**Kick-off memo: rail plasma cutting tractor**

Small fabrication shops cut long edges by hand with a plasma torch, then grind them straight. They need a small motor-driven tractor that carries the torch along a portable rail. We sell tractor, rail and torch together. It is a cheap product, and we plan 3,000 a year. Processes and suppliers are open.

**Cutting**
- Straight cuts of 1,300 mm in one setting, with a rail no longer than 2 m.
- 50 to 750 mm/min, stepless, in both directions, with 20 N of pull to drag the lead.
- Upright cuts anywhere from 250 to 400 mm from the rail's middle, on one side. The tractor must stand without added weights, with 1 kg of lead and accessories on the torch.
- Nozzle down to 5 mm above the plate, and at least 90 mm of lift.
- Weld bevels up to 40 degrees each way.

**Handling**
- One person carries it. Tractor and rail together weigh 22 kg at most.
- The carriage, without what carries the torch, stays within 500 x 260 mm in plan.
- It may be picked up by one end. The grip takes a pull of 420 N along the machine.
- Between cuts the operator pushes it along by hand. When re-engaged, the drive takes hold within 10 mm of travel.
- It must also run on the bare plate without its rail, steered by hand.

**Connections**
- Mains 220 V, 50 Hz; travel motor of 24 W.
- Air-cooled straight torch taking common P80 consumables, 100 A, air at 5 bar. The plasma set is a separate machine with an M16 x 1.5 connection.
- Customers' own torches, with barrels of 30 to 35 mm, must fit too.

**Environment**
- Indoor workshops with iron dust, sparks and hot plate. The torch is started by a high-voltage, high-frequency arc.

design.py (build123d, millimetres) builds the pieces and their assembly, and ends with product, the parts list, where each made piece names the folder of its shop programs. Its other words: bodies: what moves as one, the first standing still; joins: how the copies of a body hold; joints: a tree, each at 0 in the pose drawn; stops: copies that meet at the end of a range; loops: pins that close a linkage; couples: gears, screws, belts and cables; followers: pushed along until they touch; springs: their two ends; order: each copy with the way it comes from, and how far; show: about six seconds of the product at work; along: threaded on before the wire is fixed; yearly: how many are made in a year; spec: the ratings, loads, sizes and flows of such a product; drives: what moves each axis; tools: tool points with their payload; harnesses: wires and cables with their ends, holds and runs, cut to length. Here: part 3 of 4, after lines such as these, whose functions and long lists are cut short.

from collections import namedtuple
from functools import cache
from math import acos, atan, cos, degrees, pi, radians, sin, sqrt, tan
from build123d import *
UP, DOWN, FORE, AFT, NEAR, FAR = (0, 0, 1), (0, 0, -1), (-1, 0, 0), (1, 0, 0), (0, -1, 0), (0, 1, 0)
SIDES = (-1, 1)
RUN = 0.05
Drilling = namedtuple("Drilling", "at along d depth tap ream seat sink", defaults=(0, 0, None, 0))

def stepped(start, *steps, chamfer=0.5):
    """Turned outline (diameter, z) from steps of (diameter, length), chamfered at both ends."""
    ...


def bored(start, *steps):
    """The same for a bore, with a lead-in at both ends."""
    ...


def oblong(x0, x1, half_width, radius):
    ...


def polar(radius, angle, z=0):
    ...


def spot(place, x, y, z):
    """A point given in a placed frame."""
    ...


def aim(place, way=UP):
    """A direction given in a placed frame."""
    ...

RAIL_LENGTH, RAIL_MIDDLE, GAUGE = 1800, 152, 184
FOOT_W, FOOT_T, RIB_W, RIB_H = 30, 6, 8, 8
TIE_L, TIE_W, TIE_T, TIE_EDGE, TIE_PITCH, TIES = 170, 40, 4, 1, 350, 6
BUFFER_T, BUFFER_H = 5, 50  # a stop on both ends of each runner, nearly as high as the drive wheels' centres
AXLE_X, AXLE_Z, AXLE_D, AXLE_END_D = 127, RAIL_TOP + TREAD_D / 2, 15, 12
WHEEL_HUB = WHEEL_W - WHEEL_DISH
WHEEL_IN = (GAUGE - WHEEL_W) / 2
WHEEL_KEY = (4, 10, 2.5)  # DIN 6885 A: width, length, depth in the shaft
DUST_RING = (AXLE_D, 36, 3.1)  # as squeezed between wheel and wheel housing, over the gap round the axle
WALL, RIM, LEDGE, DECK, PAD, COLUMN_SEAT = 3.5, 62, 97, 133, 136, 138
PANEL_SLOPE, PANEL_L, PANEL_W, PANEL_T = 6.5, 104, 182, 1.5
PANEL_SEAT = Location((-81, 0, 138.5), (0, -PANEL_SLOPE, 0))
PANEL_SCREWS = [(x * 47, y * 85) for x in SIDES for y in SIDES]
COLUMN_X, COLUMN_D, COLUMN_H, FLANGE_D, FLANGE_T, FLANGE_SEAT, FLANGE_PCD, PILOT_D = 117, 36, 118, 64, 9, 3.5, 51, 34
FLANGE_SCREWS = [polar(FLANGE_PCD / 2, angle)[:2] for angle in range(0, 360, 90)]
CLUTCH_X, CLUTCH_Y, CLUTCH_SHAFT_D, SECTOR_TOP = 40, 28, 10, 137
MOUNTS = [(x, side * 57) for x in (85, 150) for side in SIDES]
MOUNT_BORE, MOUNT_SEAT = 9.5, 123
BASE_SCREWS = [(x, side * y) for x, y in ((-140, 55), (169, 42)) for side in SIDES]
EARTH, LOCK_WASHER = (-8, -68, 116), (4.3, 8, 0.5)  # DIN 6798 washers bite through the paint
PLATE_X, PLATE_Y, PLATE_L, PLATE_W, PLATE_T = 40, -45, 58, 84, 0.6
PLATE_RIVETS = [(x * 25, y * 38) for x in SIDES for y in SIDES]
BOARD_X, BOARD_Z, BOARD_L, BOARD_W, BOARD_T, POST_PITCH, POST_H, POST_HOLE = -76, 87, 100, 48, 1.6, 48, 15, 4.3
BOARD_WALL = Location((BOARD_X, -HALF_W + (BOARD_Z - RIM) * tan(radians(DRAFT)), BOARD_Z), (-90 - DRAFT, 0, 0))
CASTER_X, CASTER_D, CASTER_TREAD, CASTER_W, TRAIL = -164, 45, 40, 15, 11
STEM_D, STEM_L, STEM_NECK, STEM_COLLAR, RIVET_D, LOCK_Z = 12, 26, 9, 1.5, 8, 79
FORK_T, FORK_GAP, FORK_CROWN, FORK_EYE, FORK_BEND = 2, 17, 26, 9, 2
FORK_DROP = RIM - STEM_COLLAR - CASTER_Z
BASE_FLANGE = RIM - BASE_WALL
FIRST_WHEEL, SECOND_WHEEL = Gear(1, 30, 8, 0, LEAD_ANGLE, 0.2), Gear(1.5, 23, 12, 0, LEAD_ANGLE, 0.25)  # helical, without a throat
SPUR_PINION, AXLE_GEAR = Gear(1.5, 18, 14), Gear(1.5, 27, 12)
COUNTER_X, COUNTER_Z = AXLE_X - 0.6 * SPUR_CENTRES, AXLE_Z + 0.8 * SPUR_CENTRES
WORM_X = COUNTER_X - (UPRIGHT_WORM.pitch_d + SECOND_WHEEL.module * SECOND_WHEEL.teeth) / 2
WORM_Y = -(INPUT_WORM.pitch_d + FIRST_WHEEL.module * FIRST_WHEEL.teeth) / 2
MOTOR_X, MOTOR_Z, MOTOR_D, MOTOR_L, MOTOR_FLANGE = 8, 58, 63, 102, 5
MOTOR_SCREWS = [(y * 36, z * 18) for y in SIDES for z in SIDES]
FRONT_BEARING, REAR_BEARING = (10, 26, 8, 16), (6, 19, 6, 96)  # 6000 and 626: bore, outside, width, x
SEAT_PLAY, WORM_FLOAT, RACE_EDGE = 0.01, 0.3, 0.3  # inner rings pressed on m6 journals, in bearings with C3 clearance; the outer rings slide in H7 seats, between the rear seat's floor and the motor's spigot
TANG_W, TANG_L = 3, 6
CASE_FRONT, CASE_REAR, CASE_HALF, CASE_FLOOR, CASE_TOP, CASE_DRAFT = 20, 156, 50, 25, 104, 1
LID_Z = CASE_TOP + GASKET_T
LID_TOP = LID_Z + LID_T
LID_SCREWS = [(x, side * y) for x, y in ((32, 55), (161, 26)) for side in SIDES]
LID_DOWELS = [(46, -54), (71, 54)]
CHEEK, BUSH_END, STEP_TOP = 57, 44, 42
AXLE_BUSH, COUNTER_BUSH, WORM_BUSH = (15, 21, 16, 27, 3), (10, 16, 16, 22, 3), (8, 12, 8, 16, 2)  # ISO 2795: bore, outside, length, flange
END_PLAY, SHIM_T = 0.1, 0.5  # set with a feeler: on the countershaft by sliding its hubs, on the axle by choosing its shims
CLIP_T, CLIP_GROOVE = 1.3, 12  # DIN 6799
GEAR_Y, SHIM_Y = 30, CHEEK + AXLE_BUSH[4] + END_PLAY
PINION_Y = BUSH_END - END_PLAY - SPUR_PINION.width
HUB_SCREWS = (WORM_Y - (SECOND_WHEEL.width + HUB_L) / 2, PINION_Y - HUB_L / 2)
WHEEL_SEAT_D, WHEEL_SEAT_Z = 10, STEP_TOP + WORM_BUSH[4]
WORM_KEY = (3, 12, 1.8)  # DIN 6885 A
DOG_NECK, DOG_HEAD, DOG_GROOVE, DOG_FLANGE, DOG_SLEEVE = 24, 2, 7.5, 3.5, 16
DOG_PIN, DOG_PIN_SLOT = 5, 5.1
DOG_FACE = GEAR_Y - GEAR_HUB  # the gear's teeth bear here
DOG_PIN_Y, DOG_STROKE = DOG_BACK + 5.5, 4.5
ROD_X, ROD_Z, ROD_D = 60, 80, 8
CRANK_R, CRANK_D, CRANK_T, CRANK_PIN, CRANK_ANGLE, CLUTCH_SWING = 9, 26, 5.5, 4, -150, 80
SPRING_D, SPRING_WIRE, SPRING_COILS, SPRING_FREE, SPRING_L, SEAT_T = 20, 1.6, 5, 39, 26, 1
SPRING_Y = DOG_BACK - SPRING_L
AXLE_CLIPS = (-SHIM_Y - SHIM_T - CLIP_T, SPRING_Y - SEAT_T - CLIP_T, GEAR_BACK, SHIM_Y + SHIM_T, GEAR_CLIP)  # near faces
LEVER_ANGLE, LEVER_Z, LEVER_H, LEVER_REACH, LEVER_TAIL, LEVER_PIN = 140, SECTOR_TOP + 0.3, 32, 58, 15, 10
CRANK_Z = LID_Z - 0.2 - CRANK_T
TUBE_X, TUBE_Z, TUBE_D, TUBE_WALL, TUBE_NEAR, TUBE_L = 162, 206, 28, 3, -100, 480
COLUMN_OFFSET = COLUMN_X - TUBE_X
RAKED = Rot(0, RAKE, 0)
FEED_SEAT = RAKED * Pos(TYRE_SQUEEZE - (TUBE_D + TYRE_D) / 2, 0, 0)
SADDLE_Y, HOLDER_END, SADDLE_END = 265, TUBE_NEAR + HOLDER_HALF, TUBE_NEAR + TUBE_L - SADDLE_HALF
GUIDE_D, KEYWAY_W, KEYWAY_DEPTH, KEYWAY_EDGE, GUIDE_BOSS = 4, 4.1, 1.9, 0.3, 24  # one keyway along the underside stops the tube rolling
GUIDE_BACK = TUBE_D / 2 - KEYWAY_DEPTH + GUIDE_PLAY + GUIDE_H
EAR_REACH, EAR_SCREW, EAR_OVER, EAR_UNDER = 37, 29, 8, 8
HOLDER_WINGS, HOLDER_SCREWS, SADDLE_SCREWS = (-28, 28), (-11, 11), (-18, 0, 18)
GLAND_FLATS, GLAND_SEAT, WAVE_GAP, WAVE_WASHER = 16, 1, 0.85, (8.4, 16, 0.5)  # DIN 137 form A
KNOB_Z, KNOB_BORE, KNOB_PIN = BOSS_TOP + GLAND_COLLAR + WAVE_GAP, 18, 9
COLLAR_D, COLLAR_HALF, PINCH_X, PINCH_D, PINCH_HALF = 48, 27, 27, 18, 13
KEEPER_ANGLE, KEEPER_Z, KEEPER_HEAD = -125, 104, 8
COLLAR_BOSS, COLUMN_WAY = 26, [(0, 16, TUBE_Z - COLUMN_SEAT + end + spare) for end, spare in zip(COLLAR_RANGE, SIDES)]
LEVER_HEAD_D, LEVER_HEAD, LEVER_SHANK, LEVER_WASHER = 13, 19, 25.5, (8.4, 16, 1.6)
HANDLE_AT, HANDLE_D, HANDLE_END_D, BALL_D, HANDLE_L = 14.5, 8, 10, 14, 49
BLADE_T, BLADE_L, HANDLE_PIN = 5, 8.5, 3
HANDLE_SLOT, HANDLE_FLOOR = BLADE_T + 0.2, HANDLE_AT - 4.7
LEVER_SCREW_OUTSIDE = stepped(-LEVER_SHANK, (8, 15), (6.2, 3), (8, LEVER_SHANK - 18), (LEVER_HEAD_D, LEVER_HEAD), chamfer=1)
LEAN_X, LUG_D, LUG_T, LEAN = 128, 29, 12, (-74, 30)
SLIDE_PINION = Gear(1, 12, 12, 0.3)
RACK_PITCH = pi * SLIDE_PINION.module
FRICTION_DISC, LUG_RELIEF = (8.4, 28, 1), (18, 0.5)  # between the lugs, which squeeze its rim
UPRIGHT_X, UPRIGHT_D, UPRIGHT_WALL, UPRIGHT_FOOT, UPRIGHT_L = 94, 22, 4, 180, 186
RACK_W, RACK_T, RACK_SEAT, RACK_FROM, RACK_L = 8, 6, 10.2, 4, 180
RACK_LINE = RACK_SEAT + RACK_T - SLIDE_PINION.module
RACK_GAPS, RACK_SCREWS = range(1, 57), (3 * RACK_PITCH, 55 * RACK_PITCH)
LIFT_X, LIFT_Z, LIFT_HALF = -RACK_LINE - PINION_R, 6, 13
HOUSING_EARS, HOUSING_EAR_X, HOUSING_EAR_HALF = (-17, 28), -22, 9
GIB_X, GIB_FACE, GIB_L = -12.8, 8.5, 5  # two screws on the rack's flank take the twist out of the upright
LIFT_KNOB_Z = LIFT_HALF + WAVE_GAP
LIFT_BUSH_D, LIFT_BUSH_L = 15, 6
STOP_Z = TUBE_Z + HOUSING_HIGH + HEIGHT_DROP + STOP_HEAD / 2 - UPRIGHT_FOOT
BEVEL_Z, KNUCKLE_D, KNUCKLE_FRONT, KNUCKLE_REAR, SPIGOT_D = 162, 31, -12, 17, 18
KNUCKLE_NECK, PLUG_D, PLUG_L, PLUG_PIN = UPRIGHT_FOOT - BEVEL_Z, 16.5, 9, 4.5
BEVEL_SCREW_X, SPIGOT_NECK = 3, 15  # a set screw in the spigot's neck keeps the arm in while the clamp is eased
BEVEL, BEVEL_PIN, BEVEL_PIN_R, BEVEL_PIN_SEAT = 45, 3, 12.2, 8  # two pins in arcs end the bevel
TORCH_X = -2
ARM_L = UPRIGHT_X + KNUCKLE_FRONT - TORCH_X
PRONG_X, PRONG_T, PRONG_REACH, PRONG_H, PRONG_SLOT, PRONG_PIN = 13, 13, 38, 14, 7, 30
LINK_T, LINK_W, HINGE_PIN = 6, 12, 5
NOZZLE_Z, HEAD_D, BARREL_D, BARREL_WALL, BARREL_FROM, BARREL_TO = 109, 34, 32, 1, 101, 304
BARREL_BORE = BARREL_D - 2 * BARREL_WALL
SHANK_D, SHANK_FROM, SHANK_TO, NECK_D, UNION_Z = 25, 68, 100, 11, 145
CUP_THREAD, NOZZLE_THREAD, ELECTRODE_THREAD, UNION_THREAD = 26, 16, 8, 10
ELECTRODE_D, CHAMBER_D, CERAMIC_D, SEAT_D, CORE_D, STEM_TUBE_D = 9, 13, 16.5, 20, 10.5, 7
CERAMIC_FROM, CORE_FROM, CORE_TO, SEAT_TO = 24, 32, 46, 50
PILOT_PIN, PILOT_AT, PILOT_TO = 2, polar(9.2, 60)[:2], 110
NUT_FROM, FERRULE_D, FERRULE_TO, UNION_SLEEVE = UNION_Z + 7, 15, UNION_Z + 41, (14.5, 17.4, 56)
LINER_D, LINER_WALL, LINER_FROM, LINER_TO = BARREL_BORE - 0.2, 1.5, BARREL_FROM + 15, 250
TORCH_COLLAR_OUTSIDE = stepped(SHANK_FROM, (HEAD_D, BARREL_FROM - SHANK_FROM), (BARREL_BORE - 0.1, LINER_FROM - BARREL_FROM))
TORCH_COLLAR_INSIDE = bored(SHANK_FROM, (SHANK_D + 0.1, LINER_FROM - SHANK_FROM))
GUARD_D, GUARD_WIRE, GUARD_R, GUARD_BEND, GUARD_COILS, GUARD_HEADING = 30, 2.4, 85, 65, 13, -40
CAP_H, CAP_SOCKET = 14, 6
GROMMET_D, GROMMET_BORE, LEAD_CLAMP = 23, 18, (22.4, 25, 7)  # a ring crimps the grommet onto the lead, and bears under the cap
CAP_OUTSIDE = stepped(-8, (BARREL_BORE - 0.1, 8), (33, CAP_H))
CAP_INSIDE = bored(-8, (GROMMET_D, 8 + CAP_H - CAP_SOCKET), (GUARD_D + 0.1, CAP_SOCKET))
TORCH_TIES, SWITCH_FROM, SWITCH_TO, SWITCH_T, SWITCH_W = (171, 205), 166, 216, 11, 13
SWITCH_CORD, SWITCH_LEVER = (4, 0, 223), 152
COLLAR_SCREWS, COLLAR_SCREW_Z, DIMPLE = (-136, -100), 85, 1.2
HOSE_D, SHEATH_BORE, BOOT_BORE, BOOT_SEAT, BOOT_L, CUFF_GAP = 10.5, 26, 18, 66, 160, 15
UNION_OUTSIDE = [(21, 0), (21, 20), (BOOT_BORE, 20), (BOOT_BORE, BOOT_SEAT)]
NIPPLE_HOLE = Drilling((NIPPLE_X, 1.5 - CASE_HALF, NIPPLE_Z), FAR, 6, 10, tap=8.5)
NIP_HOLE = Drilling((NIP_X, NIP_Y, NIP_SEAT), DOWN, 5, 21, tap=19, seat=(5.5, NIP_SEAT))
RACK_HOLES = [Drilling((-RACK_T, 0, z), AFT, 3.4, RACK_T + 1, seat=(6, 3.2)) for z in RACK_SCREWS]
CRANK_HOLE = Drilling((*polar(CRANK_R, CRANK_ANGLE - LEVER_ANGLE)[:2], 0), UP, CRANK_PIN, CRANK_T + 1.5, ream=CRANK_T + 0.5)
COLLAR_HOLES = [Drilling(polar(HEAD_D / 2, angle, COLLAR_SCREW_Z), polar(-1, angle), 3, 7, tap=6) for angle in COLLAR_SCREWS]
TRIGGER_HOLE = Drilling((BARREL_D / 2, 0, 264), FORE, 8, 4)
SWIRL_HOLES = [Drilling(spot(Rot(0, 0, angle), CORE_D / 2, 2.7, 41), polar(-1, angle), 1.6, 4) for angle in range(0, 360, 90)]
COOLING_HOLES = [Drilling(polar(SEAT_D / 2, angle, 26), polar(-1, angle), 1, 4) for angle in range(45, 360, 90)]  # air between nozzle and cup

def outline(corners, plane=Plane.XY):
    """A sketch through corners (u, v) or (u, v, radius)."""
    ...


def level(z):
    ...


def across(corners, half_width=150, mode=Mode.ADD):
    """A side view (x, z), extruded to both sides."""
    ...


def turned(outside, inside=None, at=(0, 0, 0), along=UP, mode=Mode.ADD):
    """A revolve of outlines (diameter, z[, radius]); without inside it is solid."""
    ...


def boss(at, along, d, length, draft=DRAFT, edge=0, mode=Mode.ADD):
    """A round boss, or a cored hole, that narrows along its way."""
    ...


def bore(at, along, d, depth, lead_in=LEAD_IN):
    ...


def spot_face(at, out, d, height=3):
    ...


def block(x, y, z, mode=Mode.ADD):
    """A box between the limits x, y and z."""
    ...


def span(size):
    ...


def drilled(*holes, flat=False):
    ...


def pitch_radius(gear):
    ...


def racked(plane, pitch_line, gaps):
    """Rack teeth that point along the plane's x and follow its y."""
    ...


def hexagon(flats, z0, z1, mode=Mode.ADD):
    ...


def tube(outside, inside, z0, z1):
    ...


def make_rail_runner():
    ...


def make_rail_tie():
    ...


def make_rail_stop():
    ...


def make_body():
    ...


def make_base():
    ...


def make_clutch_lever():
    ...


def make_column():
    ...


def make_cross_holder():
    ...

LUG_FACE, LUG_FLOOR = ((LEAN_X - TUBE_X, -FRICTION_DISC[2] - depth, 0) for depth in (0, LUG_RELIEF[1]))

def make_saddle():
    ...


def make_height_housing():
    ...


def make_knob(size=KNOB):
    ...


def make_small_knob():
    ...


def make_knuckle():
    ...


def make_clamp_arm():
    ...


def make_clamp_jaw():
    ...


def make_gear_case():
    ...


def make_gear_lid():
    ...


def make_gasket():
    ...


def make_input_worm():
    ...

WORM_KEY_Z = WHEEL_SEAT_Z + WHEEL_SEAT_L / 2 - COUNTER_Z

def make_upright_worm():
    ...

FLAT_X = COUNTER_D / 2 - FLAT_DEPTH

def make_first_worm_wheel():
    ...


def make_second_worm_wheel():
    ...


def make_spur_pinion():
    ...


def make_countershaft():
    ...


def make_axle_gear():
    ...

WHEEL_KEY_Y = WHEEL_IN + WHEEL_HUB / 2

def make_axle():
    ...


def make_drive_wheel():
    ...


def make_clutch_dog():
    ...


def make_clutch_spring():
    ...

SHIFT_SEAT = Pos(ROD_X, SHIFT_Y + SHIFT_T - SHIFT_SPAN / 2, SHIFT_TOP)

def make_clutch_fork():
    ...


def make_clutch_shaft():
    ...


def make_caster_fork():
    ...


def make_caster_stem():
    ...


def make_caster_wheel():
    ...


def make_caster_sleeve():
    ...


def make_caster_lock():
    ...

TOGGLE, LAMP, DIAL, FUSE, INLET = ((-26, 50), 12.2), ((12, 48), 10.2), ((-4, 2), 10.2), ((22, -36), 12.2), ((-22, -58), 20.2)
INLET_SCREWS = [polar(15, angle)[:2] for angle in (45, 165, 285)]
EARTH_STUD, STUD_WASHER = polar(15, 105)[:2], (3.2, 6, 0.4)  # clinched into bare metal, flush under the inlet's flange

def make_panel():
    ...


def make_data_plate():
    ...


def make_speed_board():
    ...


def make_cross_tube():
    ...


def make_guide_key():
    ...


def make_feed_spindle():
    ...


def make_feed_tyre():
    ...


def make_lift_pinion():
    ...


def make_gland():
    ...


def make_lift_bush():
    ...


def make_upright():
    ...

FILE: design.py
def make_rack():
    with BuildPart() as rack:
        block((-RACK_T, 0), span(RACK_W), (0, RACK_L))
        racked(Plane((0, 0, 0), x_dir=FORE, z_dir=FAR), RACK_LINE - RACK_SEAT - 0.1, RACK_GAPS)
        drilled(*RACK_HOLES)
    return rack.part


HANDLE_PIN_HOLE = Drilling((0, LEVER_HEAD_D / 2, HANDLE_AT), NEAR, HANDLE_PIN, LEVER_HEAD_D + 1)
HANDLE_EYE = Drilling((0, BLADE_T / 2, 0), NEAR, HANDLE_PIN + 0.2, BLADE_T + 1)


def make_lever_screw():
    with BuildPart() as screw:
        turned(LEVER_SCREW_OUTSIDE)
        block(span(LEVER_HEAD_D), span(HANDLE_SLOT), (HANDLE_FLOOR, LEVER_HEAD), Mode.SUBTRACT)
        drilled(HANDLE_PIN_HOLE)
    return screw.part


BALL_ROOT = HANDLE_L - sqrt(BALL_D ** 2 - HANDLE_END_D ** 2) / 2
HANDLE_OUTSIDE = [(HANDLE_D / 2, -HANDLE_D / 2), (HANDLE_D, -HANDLE_D / 4), (HANDLE_D, BLADE_L + 1), (HANDLE_END_D, BALL_ROOT)]


def make_lever_handle():
    with BuildPart() as handle:
        with BuildSketch(Plane.XZ):
            with BuildLine():
                shank = Polyline((0, HANDLE_L + BALL_D / 2), (0, -HANDLE_D / 2), *[(d / 2, z) for d, z in HANDLE_OUTSIDE])
                ThreePointArc(shank @ 1, (BALL_D / 2, HANDLE_L), shank @ 0)
            make_face()
        revolve(axis=Axis.Z)
        for side in SIDES:
            block(span(BALL_D), (side * BLADE_T / 2, side * HANDLE_D), (-HANDLE_D, BLADE_L), Mode.SUBTRACT)
        drilled(HANDLE_EYE)
    return handle.part


def make_clamp_link():
    with BuildPart() as link:
        with BuildSketch():
            SlotCenterToCenter(2 * PRONG_X, LINK_W)
            with GridLocations(2 * PRONG_X, 0, 2, 1):
                Circle(HINGE_PIN / 2 + 0.1, mode=Mode.SUBTRACT)
        extrude(amount=LINK_T)
    return link.part


# Torch sleeve
def make_torch_collar():
    with BuildPart() as collar:
        turned(TORCH_COLLAR_OUTSIDE, TORCH_COLLAR_INSIDE)
        drilled(*COLLAR_HOLES)
    return collar.part


def make_barrel_liner():
    with BuildPart() as liner:
        tube(LINER_D, LINER_D - 2 * LINER_WALL, LINER_FROM, LINER_TO)
    return liner.part


def make_torch_barrel():
    with BuildPart() as sleeve:
        tube(BARREL_D, BARREL_BORE, BARREL_FROM, BARREL_TO)
        drilled(TRIGGER_HOLE)
    return sleeve.part


def make_tail_cap():
    with BuildPart() as cap:
        turned(CAP_OUTSIDE, CAP_INSIDE)
    return cap.part


# Bought parts
HEADS = {"ISO4762": {3: (5.5, 3, 2.5), 5: (8.5, 5, 4)}, "ISO7380": {5: (9.5, 2.75, 3), 6: (10.5, 3.3, 4)},
         "ISO7045": {3: (5.6, 2.4, 0), 4: (8, 3.1, 0), 5: (9.5, 3.7, 0)}}  # head's diameter and height, key
NUTS = {3: (5.5, 2.4), 6: (10, 5.2), 10: (13, 2), 12: (15, 2.5)}  # across flats, height


def make_screw(standard, d, length):
    head, high, key = HEADS[standard][d]
    with BuildPart() as screw:
        crown = [(head, high, 0.4)] if standard == "ISO4762" else [(head, 0.65 * high, 0.5 * high), (0.5 * head, high)]
        turned([(0.78 * d, -length), (d, 0.11 * d - length), (d, 0), (head, 0), *crown])
        if key:
            hexagon(key, 0.45 * high, high, Mode.SUBTRACT)
        else:
            for size in ((0.5 * head, 0.2 * d), (0.2 * d, 0.5 * head)):
                block(*map(span, size), (0.4 * high, high), Mode.SUBTRACT)
    return screw.part


def make_set_screw(d, length, dog=0):
    with BuildPart() as screw:
        turned(stepped(-length, *([(GUIDE_D, dog)] if dog else []), (d, length - dog), chamfer=0.3))
        hexagon(d / 2, -d / 2, 0, Mode.SUBTRACT)
    return screw.part


def make_nut(d, insert_top=0):
    with BuildPart() as nut:
        flats, high = NUTS[d]
        hexagon(flats, 0, high)
        if insert_top:
            turned([(0.94 * flats, high), (0.8 * flats, insert_top)])
        Hole(d / 2)
    return nut.part


def make_ring(inside, outside, high):
    with BuildPart() as ring:
        tube(outside, inside, 0, high)
    return ring.part


def make_race(inside, outside, width):
    with BuildPart() as race:
        turned(stepped(0, (outside, width), chamfer=RACE_EDGE), stepped(0, (inside, width), chamfer=-RACE_EDGE))
    return race.part


def make_pin(d, length, hollow=False):
    with BuildPart() as pin:
        turned(stepped(0, (d, length), chamfer=0.1 * d), [(0.6 * d, 0), (0.6 * d, length)] if hollow else None)
    return pin.part


def make_bush(inside, outside, length, flange, flange_t):
    with BuildPart() as bush:
        turned(stepped(-flange_t, (flange, flange_t), (outside, length - flange_t), chamfer=0.3), bored(-flange_t, (inside, length)))
    return bush.part


def make_key(width, length, depth):
    with BuildPart() as key:
        with BuildSketch(Plane.YZ):
            SlotOverall(length, width, rotation=90)
        extrude(amount=width)
    return key.part


def make_clip():
    with BuildPart() as clip:
        tube(23, CLIP_GROOVE, 0, CLIP_T)
        block((0, 12), span(10.2), (0, CLIP_T), Mode.SUBTRACT)
    return clip.part


def make_rivet():
    with BuildPart() as rivet:
        grip = PLATE_T + WALL
        turned([(3.5, -grip - 1.2, 1.1), (3.5, -grip), (2, -grip), (2, 0), (3.5, 0), (3.5, 1.2, 1.1)])
    return rivet.part


def wings(root, reach, high, thick):
    for side in SIDES:
        across([(side * 2, root), (side * 0.45 * reach, root), (side * (reach + 1), root + 0.5 * high, 4), (side * (reach - 1), root + high, 3),
                (side * 0.3 * reach, root + high, 3.5), (side * 2, root + 0.35 * high)], thick / 2)


def make_wing_screw():
    with BuildPart() as screw:
        turned([(4, -16), (5, -15.5), (5, 0), (9, 0), (7, 20, 1)])
        wings(16, 14, 14, 2)
    return screw.part


def make_wing_nut():
    with BuildPart() as nut:
        turned([(12, 0), (9.6, 7.8)])
        wings(2.8, 15, 12.8, 2.4)
        Hole(3)
    return nut.part


def make_swing_bolt():
    with BuildPart() as bolt:
        turned(stepped(4, (6, 51)), along=FORE)
        Cylinder(6, PRONG_SLOT - 0.4)
        Hole(HINGE_PIN / 2 + 0.05)
    return bolt.part


def make_motor():
    with BuildPart() as motor:
        turned([(24, -MOTOR_L), (24, 4 - MOTOR_L), (MOTOR_D, 4 - MOTOR_L, 3), (MOTOR_D, -MOTOR_FLANGE)])
        extrude(outline(oblong(-32, 32, 43, 8)), -MOTOR_FLANGE)
        tube(FRONT_BEARING[1] - RUN, 20, 0, FRONT_BEARING[3] - MOTOR_X)
        bore((0, 0, 0), DOWN, 8.1, MOTOR_L - 6, 0)
        drilled(*[Drilling((z, y, 0), DOWN, 5.5, MOTOR_FLANGE) for y, z in MOTOR_SCREWS], flat=True)
    return motor.part


def make_motor_shaft():
    with BuildPart() as shaft:
        tube(8, 0, 6.1 - MOTOR_L, 0.7)
        block(span(7), span(TANG_W), (0, TANG_L + 0.5))
    return shaft.part


def lugs(places, z):
    for x, y in places:
        block((x - 1.5, x + 1.5), (y - 0.4, y + 0.4), (z, z + 6))


# Solder lugs of the panel's parts: places, and the height of their tips from the panel's underside
TOGGLE_LUGS = ([(x, y) for y in (-10, 0, 10) for x in (-10, 0, 10)], -25)  # in rows: one throw, the commons, the other throw
LAMP_LUGS, DIAL_LUGS = ([(0, -2.5), (0, 2.5)], -22), ([(-9, -7), (-9, 0), (-9, 7)], -19)
FUSE_LUGS, INLET_LUGS = ([(0, -3.5), (0, 3.5)], -29), ([polar(5, angle)[:2] for angle in (0, 120, 240)], -15)
TOGGLE_PIVOT, TOGGLE_THROW, DIAL_KNOB_Z, INLET_FLANGE = 8, 18, 4.5, 2


def make_toggle_switch():
    with BuildPart() as switch:
        block(span(33), span(30), (-20, 0))
        tube(12, 0, 0, 10)
        turned([(6.1, TOGGLE_PIVOT - 3.05), (6.1, TOGGLE_PIVOT), (8, 10)], mode=Mode.SUBTRACT)
        lugs(*TOGGLE_LUGS)
    return switch.part


def make_toggle_lever():
    with BuildPart() as lever:
        Sphere(3)
        turned([(3, 0), (5.5, 21, 2.2)])
    return lever.part


def make_lamp():
    with BuildPart() as lamp:
        turned([(10, -17), (10, PANEL_T), (14, PANEL_T), (14, PANEL_T + 2), (12, PANEL_T + 2), (11, PANEL_T + 8, 4)])
        lugs(*LAMP_LUGS)
    return lamp.part


def make_potentiometer():
    with BuildPart() as pot:
        turned(stepped(-14, (29, 14), (10, 8)))
        bore((0, 0, 8), DOWN, 6.05, 18, 0)
        lugs(*DIAL_LUGS)
    return pot.part


def make_potentiometer_shaft():
    with BuildPart() as shaft:
        tube(6, 0, -10, DIAL_KNOB_Z + 15)
        block((1.5, 3), span(6), (DIAL_KNOB_Z + 5, DIAL_KNOB_Z + 15), Mode.SUBTRACT)
    return shaft.part


def make_speed_knob():
    with BuildPart() as knob:
        turned([(27, 0), (27, 2.5), (25, 3), (22, 19, 1.5), (16, 19), (16, 18.5)])
        for flute in range(12):
            boss(polar(14, 30 * flute, 3.5), polar(-0.09, 30 * flute, 1), 5, 17, draft=0, mode=Mode.SUBTRACT)
        bore((0, 0, 0), UP, 12, 5, 0)
        bore((0, 0, 0), UP, 6, 15, 0)
        block((1.5, 4), span(6), (5, 15))
    return knob.part


def make_fuse_holder():
    with BuildPart() as holder:
        turned([(12, -24), (12, PANEL_T), (16, PANEL_T), (16, PANEL_T + 3), (13.5, PANEL_T + 3), (12.5, PANEL_T + 13, 1.5)])
        for flute in range(12):
            boss(polar(7, 30 * flute, PANEL_T + 4), UP, 1.8, 10, draft=0, mode=Mode.SUBTRACT)
        lugs(*FUSE_LUGS)
    return holder.part


def make_mains_socket():
    with BuildPart() as socket:
        turned(stepped(-10, (19, 10 + PANEL_T), (37, INLET_FLANGE), (20, 8)))
        bore((0, 0, PANEL_T + INLET_FLANGE + 8), DOWN, 16, 9, 0)
        for x, y in INLET_LUGS[0]:
            boss((x, y, 0), UP, 2.5, 9, draft=0)
        drilled(*[Drilling((x, y, PANEL_T), UP, 3.4, INLET_FLANGE) for x, y in INLET_SCREWS], flat=True)
        lugs(*INLET_LUGS)
    return socket.part


def make_socket_cap():
    with BuildPart() as cap:
        turned([(23.5, 0), (23.5, 5), (28, 5), (28, 10, 1.5)])
        strap = [(11, 8), (22, 8, 3.5), (22, 0.5, 3.5), (11, 0.5), (11, 1.7), (20.8, 1.7, 2.3), (20.8, 6.8, 2.3), (11, 6.8)]
        extrude(outline(strap, Plane.XZ.rotated((0, 0, 135))), 2.5, both=True)
        bore((0, 0, 0), UP, 19.4, 8, 0)
    return cap.part


def make_board_post():
    with BuildPart() as post:
        hexagon(8, 0, POST_H)
        for z, into in ((0, UP), (POST_H, DOWN)):
            bore((0, 0, z), into, 4, 5.8, 0)
    return post.part


def make_grease_nipple():
    with BuildPart() as nipple:
        turned([(5, -5), (6, -4.5), (6, 0), (4.5, 0), (4.5, 5), (6.5, 7, 1.5), (4, 10)])
        hexagon(7, 0, 3)
    return nipple.part


# The P80 head. Air runs down the core into the hollow electrode, comes back round it, and leaves through four tangential holes
def make_torch_head():
    with BuildPart() as head:
        turned(stepped(30, (CUP_THREAD, 7), (23.8, 3), (HEAD_D, SHANK_FROM - 40), (SHANK_D, SHANK_TO - SHANK_FROM), (NECK_D, UNION_Z - SHANK_TO), chamfer=0.8),
               [(SEAT_D, 30), (SEAT_D, SEAT_TO), (CERAMIC_D, SEAT_TO), (CERAMIC_D, CORE_TO), (STEM_TUBE_D, CORE_TO), (STEM_TUBE_D, UNION_Z)])
        chamfer(head.edges().filter_by_position(Axis.Z, SHANK_TO, SHANK_TO).sort_by(SortBy.LENGTH)[-1], 0.8)
        bore((*PILOT_AT, SEAT_TO), UP, PILOT_PIN, SHANK_TO - SEAT_TO, 0)
        for angle in COLLAR_SCREWS:
            spot_face(polar(SHANK_D / 2 - DIMPLE, angle, COLLAR_SCREW_Z), polar(1, angle), 3.2)
    return head.part


def make_nozzle_seat():
    with BuildPart() as seat:
        turned(stepped(15, (NOZZLE_THREAD, 7), (SEAT_D, SEAT_TO - 22))[:-2] + [(SEAT_D, SEAT_TO)],
               [(CHAMBER_D, 15), (CHAMBER_D, CERAMIC_FROM), (CERAMIC_D, CERAMIC_FROM), (CERAMIC_D, SEAT_TO)])
        boss((*PILOT_AT, SEAT_TO), UP, PILOT_PIN, PILOT_TO - SEAT_TO, draft=0)
        drilled(*COOLING_HOLES)
    return seat.part


def make_ceramic_liner():
    with BuildPart() as liner:
        tube(CERAMIC_D, CHAMBER_D, CERAMIC_FROM, CORE_TO)
        drilled(*COOLING_HOLES)
    return liner.part


def make_torch_core():
    with BuildPart() as core:
        socket = [(7.2, 43), (7.2, CORE_FROM + 7), (ELECTRODE_THREAD, CORE_FROM + 7), (ELECTRODE_THREAD, CORE_FROM)]
        turned([(4.2, 11), (4.2, 43), *socket, (CORE_D, CORE_FROM), (CORE_D, CORE_TO), (STEM_TUBE_D, CORE_TO), (STEM_TUBE_D, UNION_Z),
                (UNION_THREAD, UNION_Z), (UNION_THREAD, NUT_FROM + 9)])
        hexagon(12, UNION_Z, UNION_Z + 5)
        bore((0, 0, 0), UP, 3.4, CORE_TO, 0)
        bore((0, 0, CORE_TO), UP, 4, UNION_Z, 0)
        drilled(*SWIRL_HOLES, flat=True)
    return core.part


def make_lead_nut():
    with BuildPart() as nut:
        hexagon(13, NUT_FROM, NUT_FROM + 14)
        tube(FERRULE_D, 0, NUT_FROM + 14, FERRULE_TO)
        bore((0, 0, NUT_FROM), UP, UNION_THREAD, 9)
        bore((0, 0, NUT_FROM), UP, 4, FERRULE_TO - NUT_FROM, 0)
    return nut.part


def make_electrode():
    with BuildPart() as electrode:
        turned([(4, 4), (ELECTRODE_D, 9), (ELECTRODE_D, CORE_FROM), (ELECTRODE_THREAD, CORE_FROM), (ELECTRODE_THREAD, CORE_FROM + 6)])
        bore((0, 0, 9), UP, 5.6, CORE_FROM, 0)
    return electrode.part

def make_nozzle():
    with BuildPart() as nozzle:
        turned([(8, 0), (11, 1.5), (12, 6), (15.5, 9.5), (18.5, 14), (18.5, 22)],
               [(1.5, 0), (1.5, 3), (5, 3), (CHAMBER_D, 9), (CHAMBER_D, 14.5), (NOZZLE_THREAD, 14.5), (NOZZLE_THREAD, 22)])
    return nozzle.part


def make_shield_cup():
    with BuildPart() as cup:
        turned([(28, 8, 6), (31.5, 26), (31.5, 40)], [(15.5, 8), (22, 16), (22, 26), (CUP_THREAD, 29), (CUP_THREAD, 40)])
    return cup.part


def guard_point(along, radius=0, turn=0):
    """A point of the guard, along its bent middle line from the socket's floor."""
    bend = max(along - CAP_SOCKET, 0) / GUARD_R
    u, v, _ = polar(radius, turn)
    return (GUARD_R - (GUARD_R - u) * cos(bend), v, min(along, CAP_SOCKET) + (GUARD_R - u) * sin(bend))


GUARD_L = CAP_SOCKET + GUARD_R * radians(GUARD_BEND)


def make_spring_guard():
    close, steps = GUARD_WIRE + 0.3, 12
    open_pitch = (GUARD_L - 2 * close - GUARD_WIRE) / (GUARD_COILS - 2)
    rise = lambda coil: GUARD_WIRE / 2 + close * coil + (open_pitch - close) * min(max(coil - 1, 0), GUARD_COILS - 2)
    with BuildPart() as guard:
        with BuildLine():
            coil = Spline(*[guard_point(rise(step / steps), (GUARD_D - GUARD_WIRE) / 2, 360 * step / steps) for step in range(GUARD_COILS * steps + 1)])
        with BuildSketch(Plane(coil @ 0, z_dir=coil % 0)):
            Circle(GUARD_WIRE / 2)
        sweep(path=Wire([coil.edge().trim(turn / GUARD_COILS, (turn + 1) / GUARD_COILS) for turn in range(GUARD_COILS)]), is_frenet=True)
    return guard.part


def make_lead_grommet():
    with BuildPart() as grommet:
        foot, top = CAP_OUTSIDE[0][1] - LEAD_CLAMP[2] - 1, CAP_H - CAP_SOCKET
        turned(stepped(foot, (GROMMET_D, top - foot)), bored(foot, (GROMMET_BORE, top - foot)))
    return grommet.part


def make_arc_switch():
    with BuildPart() as switch:
        extrude(outline(oblong(0, SWITCH_T, SWITCH_W / 2, 2), level(SWITCH_FROM)), SWITCH_TO - SWITCH_FROM)
        boss((*SWITCH_CORD[:2], SWITCH_TO), UP, 7.5, SWITCH_CORD[2] - SWITCH_TO, draft=5, edge=0.8)
        across([(SWITCH_T - 4, SWITCH_FROM), (SWITCH_T - 1, SWITCH_FROM), (SWITCH_T + 1, SWITCH_LEVER, 1), (SWITCH_T - 2, SWITCH_LEVER, 1)], 4)
    return switch.part


def make_cable_tie():
    with BuildPart() as tie:
        for grow, mode in ((1.2, Mode.ADD), (0, Mode.SUBTRACT)):
            r, tip, half = BARREL_D / 2 + grow, BARREL_D / 2 + SWITCH_T + grow, SWITCH_W / 2 + grow
            with BuildSketch():
                with BuildLine():
                    wrap = CenterArc((0, 0), r, 68, 224)
                    Polyline(wrap @ 1, (tip, -half), (tip, half), wrap @ 0)
                make_face()
                if grow:
                    with Locations(Rot(0, 0, -68) * Pos(r + 2.5, 3)):
                        Rectangle(7, 8)
            extrude(amount=2.4, both=True, mode=mode)
    return tie.part


def make_lead_union():
    with BuildPart() as union:
        turned(UNION_OUTSIDE, [(17, 0), (16, 0.5), (16, 14), (5, 14), (5, BOOT_SEAT)])  # M16 x 1.5, for the plasma set
    return union.part


def make_lead_boot():
    with BuildPart() as boot:
        turned([(30, 0, 1.5), (30, 28), (38, 28, 1), (38, 43, 1), (29, 43), (29, 66), (24, BOOT_L)],
               [*UNION_OUTSIDE, (HOSE_D + 1, BOOT_SEAT), (HOSE_D + 1, BOOT_L)])
        for flute in range(6):
            boss(polar(27.5, 60 * flute), UP, 29, 27, draft=0, mode=Mode.SUBTRACT)
            boss(polar(22.5, 60 * flute + 30, 27.5), UP, 13, 16, draft=0, mode=Mode.SUBTRACT)
        with Locations(*[(side * 11.5, 0, 70 + 10 * rib) for rib in range(9) for side in SIDES]):
            Box(20, 32, 4, mode=Mode.SUBTRACT)
    return boot.part


# Places
def tooth_phase(gear, turn, toward):
    """How far, in pitches, a tooth of a gear set at turn stands past the direction toward, in the middle of its face."""
    twist = degrees(gear.width * tan(radians(gear.helix)) / pitch_radius(gear))
    return (turn + twist / 2 - toward) * gear.teeth / 360 % 1


def rack_turn(place):
    """The turn that puts a pinion's tooth into the rack's gap nearest to place."""
    return degrees((round(place / RACK_PITCH) * RACK_PITCH - place) / pitch_radius(SLIDE_PINION))


def crosswise(z, length):
    return Pos(-length / 2, 0, z) * TO_AFT


TO_FAR, TO_NEAR, TO_AFT, TO_FORE, FLIP = Rot(-90, 0, 0), Rot(90, 0, 0), Rot(0, 90, 0), Rot(0, -90, 0), Rot(180, 0, 0)
AXLE_TURN, SPUR_LINE = -90, degrees(atan((COUNTER_Z - AXLE_Z) / (AXLE_X - COUNTER_X)))
COUNTER_TURN = SPUR_LINE - (tooth_phase(AXLE_GEAR, AXLE_TURN, SPUR_LINE + 180) + 6.5) * 360 / SPUR_PINION.teeth
UPRIGHT_TURN = -360 * tooth_phase(SECOND_WHEEL, COUNTER_TURN, 180)
INPUT_TURN = 270 + 360 * tooth_phase(FIRST_WHEEL, UPRIGHT_TURN, 90)
ON_AXLE = Pos(AXLE_X, 0, AXLE_Z) * TO_FAR * Rot(0, 0, AXLE_TURN)
AXLE_ENDS = (ON_AXLE * FLIP, ON_AXLE)
ON_COUNTER = Pos(COUNTER_X, 0, COUNTER_Z) * TO_FAR * Rot(0, 0, COUNTER_TURN)
ON_WORM = Pos(WORM_X, WORM_Y, COUNTER_Z) * Rot(0, 0, UPRIGHT_TURN)
ON_MOTOR = Pos(MOTOR_X, 0, MOTOR_Z) * TO_AFT
ON_CLUTCH = Pos(CLUTCH_X, CLUTCH_Y, 0) * Rot(0, 0, LEVER_ANGLE)
CASTERS = [Pos(CASTER_X, side * GAUGE / 2, RIM - STEM_COLLAR) * Rot(0, 0, 90 - 90 * side) for side in SIDES]
CASTER_AXLES = [Pos(spot(caster, TRAIL, 0, -FORK_DROP)) * TO_NEAR for caster in CASTERS]
ON_TOGGLE, ON_LAMP, ON_DIAL, ON_FUSE, ON_INLET = (PANEL_SEAT * Pos(*at) for at, _ in (TOGGLE, LAMP, DIAL, FUSE, INLET))
ON_STUD = ON_INLET * Pos(*EARTH_STUD) * FLIP
EARTH_RING = STUD_WASHER[2] + NUTS[3][1]
POSTS = [BOARD_WALL * Pos(side * POST_PITCH / 2, 0, 0) for side in SIDES]
ON_BOARD = BOARD_WALL * Pos(0, 0, WALL + POST_H)
ON_COLUMN = Pos(COLUMN_X, 0, COLUMN_SEAT)
ON_HOLDER, ON_SADDLE = Pos(TUBE_X, 0, TUBE_Z), Pos(TUBE_X, SADDLE_Y, TUBE_Z)
FEEDS = [place * FEED_SEAT for place in (ON_HOLDER, ON_SADDLE)]
LEVER_SEATS = [Pos(COLUMN_X - PINCH_X, -PINCH_HALF, TUBE_Z) * TO_NEAR * Rot(0, 0, -90), Pos(LEAN_X, SADDLE_Y - LUG_T, TUBE_Z) * TO_NEAR * Rot(0, 0, 166)]
LEVER_SCREWS = [seat * Pos(0, 0, LEVER_WASHER[2]) for seat in LEVER_SEATS]
HANDLES = [place * Pos(0, 0, HANDLE_AT) for place in LEVER_SCREWS]
ON_HOUSING, ON_UPRIGHT, ON_KNUCKLE = (Pos(UPRIGHT_X, SADDLE_Y, z) for z in (TUBE_Z, UPRIGHT_FOOT, BEVEL_Z))
ON_LIFT = ON_HOUSING * Pos(LIFT_X, 0, LIFT_Z) * TO_FAR * Rot(0, 0, -rack_turn(TUBE_Z + LIFT_Z - UPRIGHT_FOOT - RACK_FROM))
ON_CLAMP, ON_TORCH = Pos(TORCH_X, SADDLE_Y, BEVEL_Z), Pos(TORCH_X, SADDLE_Y, NOZZLE_Z)
ON_GUARD = ON_TORCH * Pos(0, 0, BARREL_TO + CAP_H - CAP_SOCKET) * Rot(0, 0, GUARD_HEADING)
ON_SWITCH = ON_TORCH * Rot(0, 0, -10)
ON_BOOT = Pos(-135, -222, 45) * Rot(0, 0, -40) * TO_AFT

if __name__ == "__main__":
    rail_runner, rail_tie, rail_stop = make_rail_runner(), make_rail_tie(), make_rail_stop()
    drive_wheel, caster_fork, caster_stem = make_drive_wheel(), make_caster_fork(), make_caster_stem()
    caster_wheel, caster_sleeve, caster_lock = make_caster_wheel(), make_caster_sleeve(), make_caster_lock()
    feed_spindle, feed_tyre, gland, knob = make_feed_spindle(), make_feed_tyre(), make_gland(), make_knob()
    guide_key, lever_screw, lever_handle = make_guide_key(), make_lever_screw(), make_lever_handle()
    wing_screw, clip, rivet, board_post, cable_tie = make_wing_screw(), make_clip(), make_rivet(), make_board_post(), make_cable_tie()
    screw, set_screw, nut, ring, pin, bush, key = map(cache, (make_screw, make_set_screw, make_nut, make_ring, make_pin, make_bush, make_key))
    assembly = Compound(children=[
        *[Pos(RAIL_MIDDLE, side * GAUGE / 2, 0) * rail_runner for side in SIDES],  # Rail runner
        *[Location((RAIL_MIDDLE + (tie - (TIES - 1) / 2) * TIE_PITCH, 0, FOOT_T + TIE_T / 2), (0, 0, 90)) * rail_tie for tie in range(TIES)],  # Rail tie
        *[Pos(RAIL_MIDDLE + end * (RAIL_LENGTH + BUFFER_T) / 2, side * GAUGE / 2, 0) * rail_stop for end in SIDES for side in SIDES],  # Rail stop
        Location() * make_body(),  # Body-1
        Location() * make_base(),  # Base-1
        *[Pos(x, y, BASE_FLANGE - LOCK_WASHER[2]) * FLIP * screw("ISO7045", 4, 12) for x, y in BASE_SCREWS],  # Base screw
        Pos(PLATE_X, PLATE_Y, DECK) * make_data_plate(),  # Data plate-1
        *[Pos(PLATE_X + x, PLATE_Y + y, DECK + PLATE_T) * rivet for x, y in PLATE_RIVETS],  # Plate rivet
        Location() * make_gear_case(),  # Gear case-1
        Pos(NIPPLE_HOLE.at) * TO_NEAR * make_grease_nipple(),  # Grease nipple-1
        Pos(0, 0, CASE_TOP) * make_gasket(),  # Gasket-1
        Location() * make_gear_lid(),  # Gear lid-1
        *[Pos(x, y, CASE_TOP - 6) * pin(4, 10) for x, y in LID_DOWELS],  # Lid dowel
        *[Pos(x, y, LID_TOP) * screw("ISO7045", 4, 12) for x, y in LID_SCREWS],  # Lid screw
        *[Pos(x, y, MOUNT_SEAT) * screw("ISO4762", 5, 30) for x, y in MOUNTS],  # Mount screw
        ON_MOTOR * make_motor(),  # Motor-1
        ON_MOTOR * Rot(0, 0, INPUT_TURN) * make_motor_shaft(),  # Motor shaft-1
        *[ON_MOTOR * Pos(z, y, -MOTOR_FLANGE) * FLIP * screw("ISO4762", 5, 14) for y, z in MOTOR_SCREWS],  # Motor screw
        Pos(WORM_X, 0, MOTOR_Z) * TO_AFT * Rot(0, 0, INPUT_TURN) * make_input_worm(),  # Input worm-1
        Pos(FRONT_BEARING[3], 0, MOTOR_Z) * TO_AFT * make_race(10, 15.1, 8),  # Front bearing inner ring-1
        Pos(FRONT_BEARING[3], 0, MOTOR_Z) * TO_AFT * make_race(15.2, 26, 8),  # Front bearing outer ring-1
        Pos(REAR_BEARING[3], 0, MOTOR_Z) * TO_AFT * make_race(6, 10.2, 6),  # Rear bearing inner ring-1
        Pos(REAR_BEARING[3], 0, MOTOR_Z) * TO_AFT * make_race(10.3, 19, 6),  # Rear bearing outer ring-1
        *[place * bush(*WORM_BUSH) for place in (Pos(WORM_X, WORM_Y, STEP_TOP) * FLIP, Pos(WORM_X, WORM_Y, LID_Z))],  # Worm bush
        ON_WORM * make_upright_worm(),  # Upright worm-1
        ON_WORM * Pos(WHEEL_SEAT_D / 2 - WORM_KEY[2], 0, WORM_KEY_Z) * key(*WORM_KEY),  # Worm key-1
        ON_WORM * Pos(0, 0, MOTOR_Z - FIRST_WHEEL.width / 2 - COUNTER_Z) * make_first_worm_wheel(),  # First worm wheel-1
        *[ON_COUNTER * end * Pos(0, 0, -CHEEK) * bush(*COUNTER_BUSH) for end in (Location(), FLIP)],  # Countershaft bush
        ON_COUNTER * make_countershaft(),  # Countershaft-1
        ON_COUNTER * Pos(0, 0, WORM_Y - SECOND_WHEEL.width / 2) * make_second_worm_wheel(),  # Second worm wheel-1
        ON_COUNTER * Pos(0, 0, PINION_Y) * make_spur_pinion(),  # Spur pinion-1
        *[ON_COUNTER * Pos(FLAT_X + 8, 0, y) * TO_AFT * set_screw(6, 8) for y in HUB_SCREWS],  # Hub screw
        *[end * Pos(0, 0, CHEEK) * FLIP * bush(*AXLE_BUSH) for end in AXLE_ENDS],  # Axle bush
        ON_AXLE * make_axle(),  # Axle-1
        *[ON_AXLE * Pos(0, 0, y) * Rot(0, 0, 180) * clip for y in AXLE_CLIPS],  # Axle clip
        *[end * Pos(0, 0, SHIM_Y) * ring(AXLE_D, 21, SHIM_T) for end in AXLE_ENDS],  # Axle shim
        ON_AXLE * Pos(0, 0, GEAR_Y) * make_axle_gear(),  # Axle gear-1
        ON_AXLE * Pos(0, 0, DOG_FACE) * make_clutch_dog(),  # Clutch dog-1
        ON_AXLE * crosswise(DOG_PIN_Y, DOG_NECK) * pin(DOG_PIN, DOG_NECK),  # Dog pin-1
        ON_AXLE * Pos(0, 0, SPRING_Y - SEAT_T) * ring(AXLE_D, 21, SEAT_T),  # Spring seat-1
        ON_AXLE * Pos(0, 0, SPRING_Y) * make_clutch_spring(),  # Clutch spring-1
        SHIFT_SEAT * make_clutch_fork(),  # Clutch fork-1
        Pos(ROD_X, -CASE_HALF, ROD_Z) * TO_FAR * pin(ROD_D, 2 * CASE_HALF),  # Fork rod-1
        ON_CLUTCH * Pos(0, 0, CRANK_Z) * make_clutch_shaft(),  # Clutch shaft-1
        ON_CLUTCH * Pos(*CRANK_HOLE.at[:2], CRANK_Z + CRANK_T - 11) * pin(CRANK_PIN, 14),  # Crank pin-1
        ON_CLUTCH * Pos(0, 0, LEVER_Z) * make_clutch_lever(),  # Clutch lever-1
        ON_CLUTCH * Rot(0, 0, 90) * crosswise(LEVER_Z + LEVER_PIN, 14) * pin(3, 14, True),  # Lever pin-1
        *[end * Pos(0, 0, WHEEL_IN - DUST_RING[2]) * ring(*DUST_RING) for end in AXLE_ENDS],  # Dust ring
        *[end * Pos(0, 0, WHEEL_IN) * drive_wheel for end in AXLE_ENDS],  # Drive wheel
        *[end * Pos(AXLE_END_D / 2 - WHEEL_KEY[2], 0, WHEEL_KEY_Y) * key(*WHEEL_KEY) for end in AXLE_ENDS],  # Wheel key
        *[end * Pos(0, 0, WHEEL_IN + WHEEL_HUB) * ring(5.3, 20, 2) for end in AXLE_ENDS],  # Wheel washer
        *[end * Pos(0, 0, WHEEL_IN + WHEEL_HUB + 2) * screw("ISO7380", 5, 12) for end in AXLE_ENDS],  # Wheel screw
        *[place * caster_fork for place in CASTERS],  # Caster fork
        *[place * caster_stem for place in CASTERS],  # Caster stem
        *[place * caster_wheel for place in CASTER_AXLES],  # Caster wheel
        *[place * caster_sleeve for place in CASTER_AXLES],  # Caster sleeve
        *[place * Pos(0, 0, FORK_GAP / 2 + FORK_T) * screw("ISO7380", 6, 30) for place in CASTER_AXLES],  # Caster bolt
        *[place * FLIP * Pos(0, 0, FORK_GAP / 2 + FORK_T) * nut(6, 7) for place in CASTER_AXLES],  # Caster nut
        *[Pos(CASTER_X - STEM_NECK / 2, side * GAUGE / 2, LOCK_Z) * TO_FORE * caster_lock for side in SIDES],  # Caster lock screw
        PANEL_SEAT * make_panel(),  # Panel-1
        *[PANEL_SEAT * Pos(x, y, PANEL_T) * screw("ISO7045", 3, 8) for x, y in PANEL_SCREWS],  # Panel screw
        ON_TOGGLE * make_toggle_switch(),  # Toggle switch-1
        ON_TOGGLE * Pos(0, 0, TOGGLE_PIVOT) * Rot(-TOGGLE_THROW, 0, 0) * make_toggle_lever(),  # Toggle lever-1
        ON_TOGGLE * Pos(0, 0, PANEL_T) * nut(12),  # Toggle nut-1
        ON_LAMP * make_lamp(),  # Lamp-1
        ON_LAMP * FLIP * nut(10),  # Lamp nut-1
        ON_DIAL * make_potentiometer(),  # Potentiometer-1
        ON_DIAL * make_potentiometer_shaft(),  # Potentiometer shaft-1
        ON_DIAL * Pos(0, 0, PANEL_T) * nut(10),  # Potentiometer nut-1
        ON_DIAL * Pos(0, 0, DIAL_KNOB_Z) * make_speed_knob(),  # Speed knob-1
        ON_FUSE * make_fuse_holder(),  # Fuse holder-1
        ON_FUSE * FLIP * nut(12),  # Fuse nut-1
        ON_INLET * make_mains_socket(),  # Mains socket-1
        ON_INLET * Pos(0, 0, PANEL_T + INLET_FLANGE) * make_socket_cap(),  # Socket cap-1
        *[ON_INLET * Pos(x, y, PANEL_T + INLET_FLANGE) * screw("ISO7045", 3, 8) for x, y in INLET_SCREWS],  # Socket screw
        *[ON_INLET * Pos(x, y, 0) * FLIP * nut(3) for x, y in INLET_SCREWS],  # Socket nut
        *[Pos(at) * FLIP * ring(*LOCK_WASHER) for at in (EARTH, *[(x, y, BASE_FLANGE) for x, y in BASE_SCREWS])],  # Earth lock washer
        Pos(EARTH) * FLIP * Pos(0, 0, LOCK_WASHER[2]) * screw("ISO7045", 4, 8),  # Earth screw-1
        ON_STUD * Pos(0, 0, -PANEL_T) * pin(3, 12),  # Earth stud-1
        ON_STUD * ring(*STUD_WASHER),  # Stud washer-1
        ON_STUD * Pos(0, 0, STUD_WASHER[2]) * nut(3),  # Stud nut-1
        ON_STUD * Pos(0, 0, EARTH_RING) * nut(3, 4),  # Earth nut-1
        ON_BOARD * make_speed_board(),  # Speed board-1
        *[place * Pos(0, 0, WALL) * board_post for place in POSTS],  # Board post
        *[place * FLIP * screw("ISO7045", 4, 8) for place in POSTS],  # Post screw
        *[place * Pos(0, 0, WALL + POST_H + BOARD_T) * screw("ISO7045", 4, 6) for place in POSTS],  # Board screw
        ON_COLUMN * make_column(),  # Column-1
        *[ON_COLUMN * Pos(x, y, FLANGE_SEAT) * screw("ISO4762", 5, 16) for x, y in FLANGE_SCREWS],  # Column screw
        ON_COLUMN * Rot(0, 0, KEEPER_ANGLE) * Pos(COLUMN_D / 2, 0, KEEPER_Z) * TO_AFT * screw("ISO7045", 4, 5),  # Keeper screw-1
        ON_HOLDER * make_cross_holder(),  # Cross holder-1
        ON_HOLDER * make_cross_tube(),  # Cross tube-1
        ON_SADDLE * make_saddle(),  # Saddle-1
        *[place * Pos(0, 0, -GUIDE_BACK) * guide_key for place in (ON_HOLDER, ON_SADDLE)],  # Guide key
        *[place * Pos(0, 0, -GUIDE_BOSS - 0.2) * FLIP * set_screw(6, 10, 3) for place in (ON_HOLDER, ON_SADDLE)],  # Guide screw
        ON_HOLDER * Pos(COLUMN_OFFSET, COLLAR_BOSS + 0.2, 0) * TO_FAR * set_screw(6, 10, 3),  # Guide screw-3
        *[ON_HOLDER * RAKED * Pos(EAR_SCREW, y, EAR_OVER - 1) * wing_screw for y in HOLDER_WINGS],  # Wing screw
        ON_SADDLE * RAKED * Pos(EAR_SCREW, 0, EAR_OVER - 1) * wing_screw,  # Wing screw-3
        ON_KNUCKLE * Pos(NIP_HOLE.at) * Rot(0, 0, 55) * wing_screw,  # Wing screw-4
        ON_KNUCKLE * Pos(BEVEL_SCREW_X, 0, -SPIGOT_NECK / 2 - 8.2) * FLIP * set_screw(5, 8),  # Spigot screw-1
        *[ON_HOLDER * RAKED * Pos(EAR_SCREW, y, EAR_OVER - 1) * screw("ISO7045", 5, 16) for y in HOLDER_SCREWS],  # Holder screw
        *[ON_SADDLE * RAKED * Pos(EAR_SCREW, y, EAR_OVER - 1) * screw("ISO7045", 5, 16) for y in SADDLE_SCREWS if y],  # Saddle screw
        *[place * feed_spindle for place in FEEDS],  # Feed spindle
        *[place * feed_tyre for place in FEEDS],  # Feed tyre
        *[place * gland for place in FEEDS],  # Gland
        *[place * Pos(0, 0, KNOB_Z) * knob for place in FEEDS],  # Knob
        *[place * Pos(0, 0, KNOB_Z - WAVE_GAP) * ring(*WAVE_WASHER) for place in FEEDS],  # Wave washer
        *[place * crosswise(KNOB_Z + KNOB_PIN, 14) * pin(3, 14, True) for place in FEEDS],  # Knob pin
        *[place * lever_screw for place in LEVER_SCREWS],  # Lever screw
        *[place * TO_AFT * lever_handle for place in HANDLES],  # Lever handle
        *[place * Rot(0, 0, 90) * crosswise(0, 12) * pin(HANDLE_PIN, 12, True) for place in HANDLES],  # Handle pin
        *[seat * ring(*LEVER_WASHER) for seat in LEVER_SEATS],  # Lever washer
        ON_SADDLE * Pos(LUG_FACE) * TO_FAR * ring(*FRICTION_DISC),  # Friction disc-1
        ON_HOUSING * make_height_housing(),  # Height housing-1
        *[ON_HOUSING * Pos(HOUSING_EAR_X, -HOUSING_EAR_HALF, z) * TO_NEAR * screw("ISO7045", 5, 16) for z in HOUSING_EARS],  # Housing screw
        *[ON_HOUSING * Pos(GIB_X, RACK_W / 2 + GIB_L, z) * TO_FAR * set_screw(4, GIB_L) for z in HOUSING_EARS],  # Gib screw
        ON_LIFT * make_lift_pinion(),  # Lift pinion-1
        ON_LIFT * Pos(0, 0, -SLIDE_PINION.width / 2 - 0.5 - LIFT_BUSH_L) * make_lift_bush(),  # Lift bush-1
        ON_LIFT * Pos(0, 0, LIFT_HALF) * ring(*WAVE_WASHER),  # Wave washer-3
        ON_LIFT * Pos(0, 0, LIFT_KNOB_Z) * make_small_knob(),  # Small knob-1
        ON_LIFT * crosswise(LIFT_KNOB_Z + KNOB_PIN, 14) * pin(3, 14, True),  # Knob pin-3
        ON_UPRIGHT * make_upright(),  # Upright-1
        ON_UPRIGHT * Pos(-RACK_SEAT, 0, RACK_FROM) * make_rack(),  # Rack-1
        *[ON_UPRIGHT * Pos(3.2 - RACK_SEAT - RACK_T, 0, RACK_FROM + z) * TO_FORE * screw("ISO4762", 3, 6) for z in RACK_SCREWS],  # Rack screw
        ON_UPRIGHT * Pos(UPRIGHT_D / 2, 0, STOP_Z) * TO_AFT * screw("ISO7045", 3, 5),  # Stop screw-1
        ON_KNUCKLE * make_knuckle(),  # Knuckle-1
        ON_UPRIGHT * Rot(0, 0, 90) * crosswise(PLUG_PIN, 20) * pin(3, 20, True),  # Knuckle pin-1
        ON_CLAMP * make_clamp_arm(),  # Clamp arm-1
        *[ON_CLAMP * Pos(ARM_L - BEVEL_PIN_SEAT, 0, side * BEVEL_PIN_R) * TO_AFT * pin(BEVEL_PIN, 12) for side in SIDES],  # Bevel pin
        ON_CLAMP * make_clamp_jaw(),  # Clamp jaw-1
        ON_CLAMP * Pos(0, PRONG_PIN, -PRONG_SLOT / 2) * make_clamp_link(),  # Clamp link-1
        *[ON_CLAMP * Pos(x * PRONG_X, y * PRONG_PIN, -13) * pin(HINGE_PIN, 26, True) for x, y in ((1, -1), (1, 1), (-1, 1))],  # Clamp pin
        ON_CLAMP * Pos(PRONG_X, -PRONG_PIN, 0) * make_swing_bolt(),  # Swing bolt-1
        ON_CLAMP * Pos(0.1 - PRONG_X - PRONG_T / 2, -PRONG_PIN, 0) * TO_FORE * make_wing_nut(),  # Wing nut-1
        ON_TORCH * make_torch_head(),  # Torch head-1
        ON_TORCH * make_nozzle_seat(),  # Nozzle seat-1
        ON_TORCH * make_torch_core(),  # Torch core-1
        ON_TORCH * make_ceramic_liner(),  # Ceramic liner-1
        ON_TORCH * make_lead_nut(),  # Lead nut-1
        ON_TORCH * Pos(0, 0, FERRULE_TO - UNION_SLEEVE[2]) * ring(*UNION_SLEEVE),  # Union sleeve-1
        ON_TORCH * make_electrode(),  # Electrode-1
        ON_TORCH * make_nozzle(),  # Nozzle-1
        ON_TORCH * make_shield_cup(),  # Shield cup-1
        ON_TORCH * make_barrel_liner(),  # Barrel liner-1
        ON_TORCH * make_torch_collar(),  # Torch collar-1
        *[ON_TORCH * Rot(0, 0, angle) * Pos(SHANK_D / 2 - DIMPLE + 6, 0, COLLAR_SCREW_Z) * TO_AFT * set_screw(3, 6) for angle in COLLAR_SCREWS],  # Collar screw
        ON_TORCH * make_torch_barrel(),  # Torch barrel-1
        ON_TORCH * Pos(0, 0, BARREL_TO) * make_tail_cap(),  # Tail cap-1
        ON_TORCH * Pos(0, 0, BARREL_TO) * make_lead_grommet(),  # Lead grommet-1
        ON_TORCH * Pos(0, 0, BARREL_TO + CAP_OUTSIDE[0][1] - LEAD_CLAMP[2]) * ring(*LEAD_CLAMP),  # Lead clamp-1
        ON_GUARD * make_spring_guard(),  # Spring guard-1
        ON_SWITCH * Pos(BARREL_D / 2, 0, 0) * make_arc_switch(),  # Arc switch-1
        *[ON_SWITCH * Pos(0, 0, z) * cable_tie for z in TORCH_TIES],  # Cable tie
        ON_BOOT * make_lead_boot(),  # Lead boot-1
        ON_BOOT * make_lead_union(),  # Lead union-1
    ])


# Wiring
# Supply: 220 V 50 Hz from the inlet, through the T1A fuse and one pole of the toggle to the lamp and the board. The board's chopper gives the
# armature about 10 to 105 V, 0.35 A, through the toggle's two other poles. Links join both throws of the mains pole and cross those of the armature;
# centre off stops the tractor. Body and panel have earth leads, on a screw and a stud of their own; serrated washers bond the base.
# The torch has its own supply: 100 A and air at 5 bar from the plasma set, through one cable whose copper lies inside its hose.


def soldered(copy, place, tips, *pins):
    places = {pin: spot(place, x, y, tips[1]) for pin, (x, y) in zip(pins, tips[0]) if pin}
    return {"on": copy, "by": "solder", "at": sum(map(Vector, places.values()), Vector()) / len(places), "out": aim(place, DOWN), "pins": places}


def toggle_row(row):
    return soldered("Toggle switch-1", ON_TOGGLE, TOGGLE_LUGS, *[None] * 3 * row, *"123")


def header(reference):
    return {"board": "Speed board-1", "ref": reference}


def under_panel(x, y, z=-44):
    return spot(PANEL_SEAT, x, y, z)


LEAD_ARCH = [(110, 215, 475), (165, 220, 405), (200, 215, 325), (230, 205, 240), (245, 185, 155), (245, 135, 80), (240, 60, 40), (232, -25, 30), (230, -105, 30)]
LEAD_TURNS = [
    (240, -185), (285, -260), (270, -345), (200, -395), (110, -405), (30, -365), (-15, -290), (-10, -200), (55, -140), (140, -130), (220, -170), (260, -250), (235, -330),
    (170, -390), (80, -410), (0, -380), (-55, -310), (-55, -225), (5, -160), (90, -145), (160, -195), (180, -280), (140, -360), (60, -390), (-20, -365), (-60, -290),
    (-20, -210), (65, -205)]
LEAD_COIL = [*[(x, y, SHEATH_BORE / 2 + 1) for x, y in LEAD_TURNS], (110, -280, 22), (70, -345, 38)]
PILOT_TAIL = [spot(ON_BOOT, *at) for at in ((3, -18, 160), (8, -28, 128), (13, -50, 108), (15, -85, 90), (42, -115, 70))]
TRIGGER_TAIL = [spot(ON_BOOT, *at) for at in ((-4, -19, 160), (-6, -25, 116), (3, -33, 80), (12, -53, 47), (28, -66, 16), (42, -78, -15))]
LEAD_START = spot(ON_TORCH, 0, 0, BARREL_TO - 3)
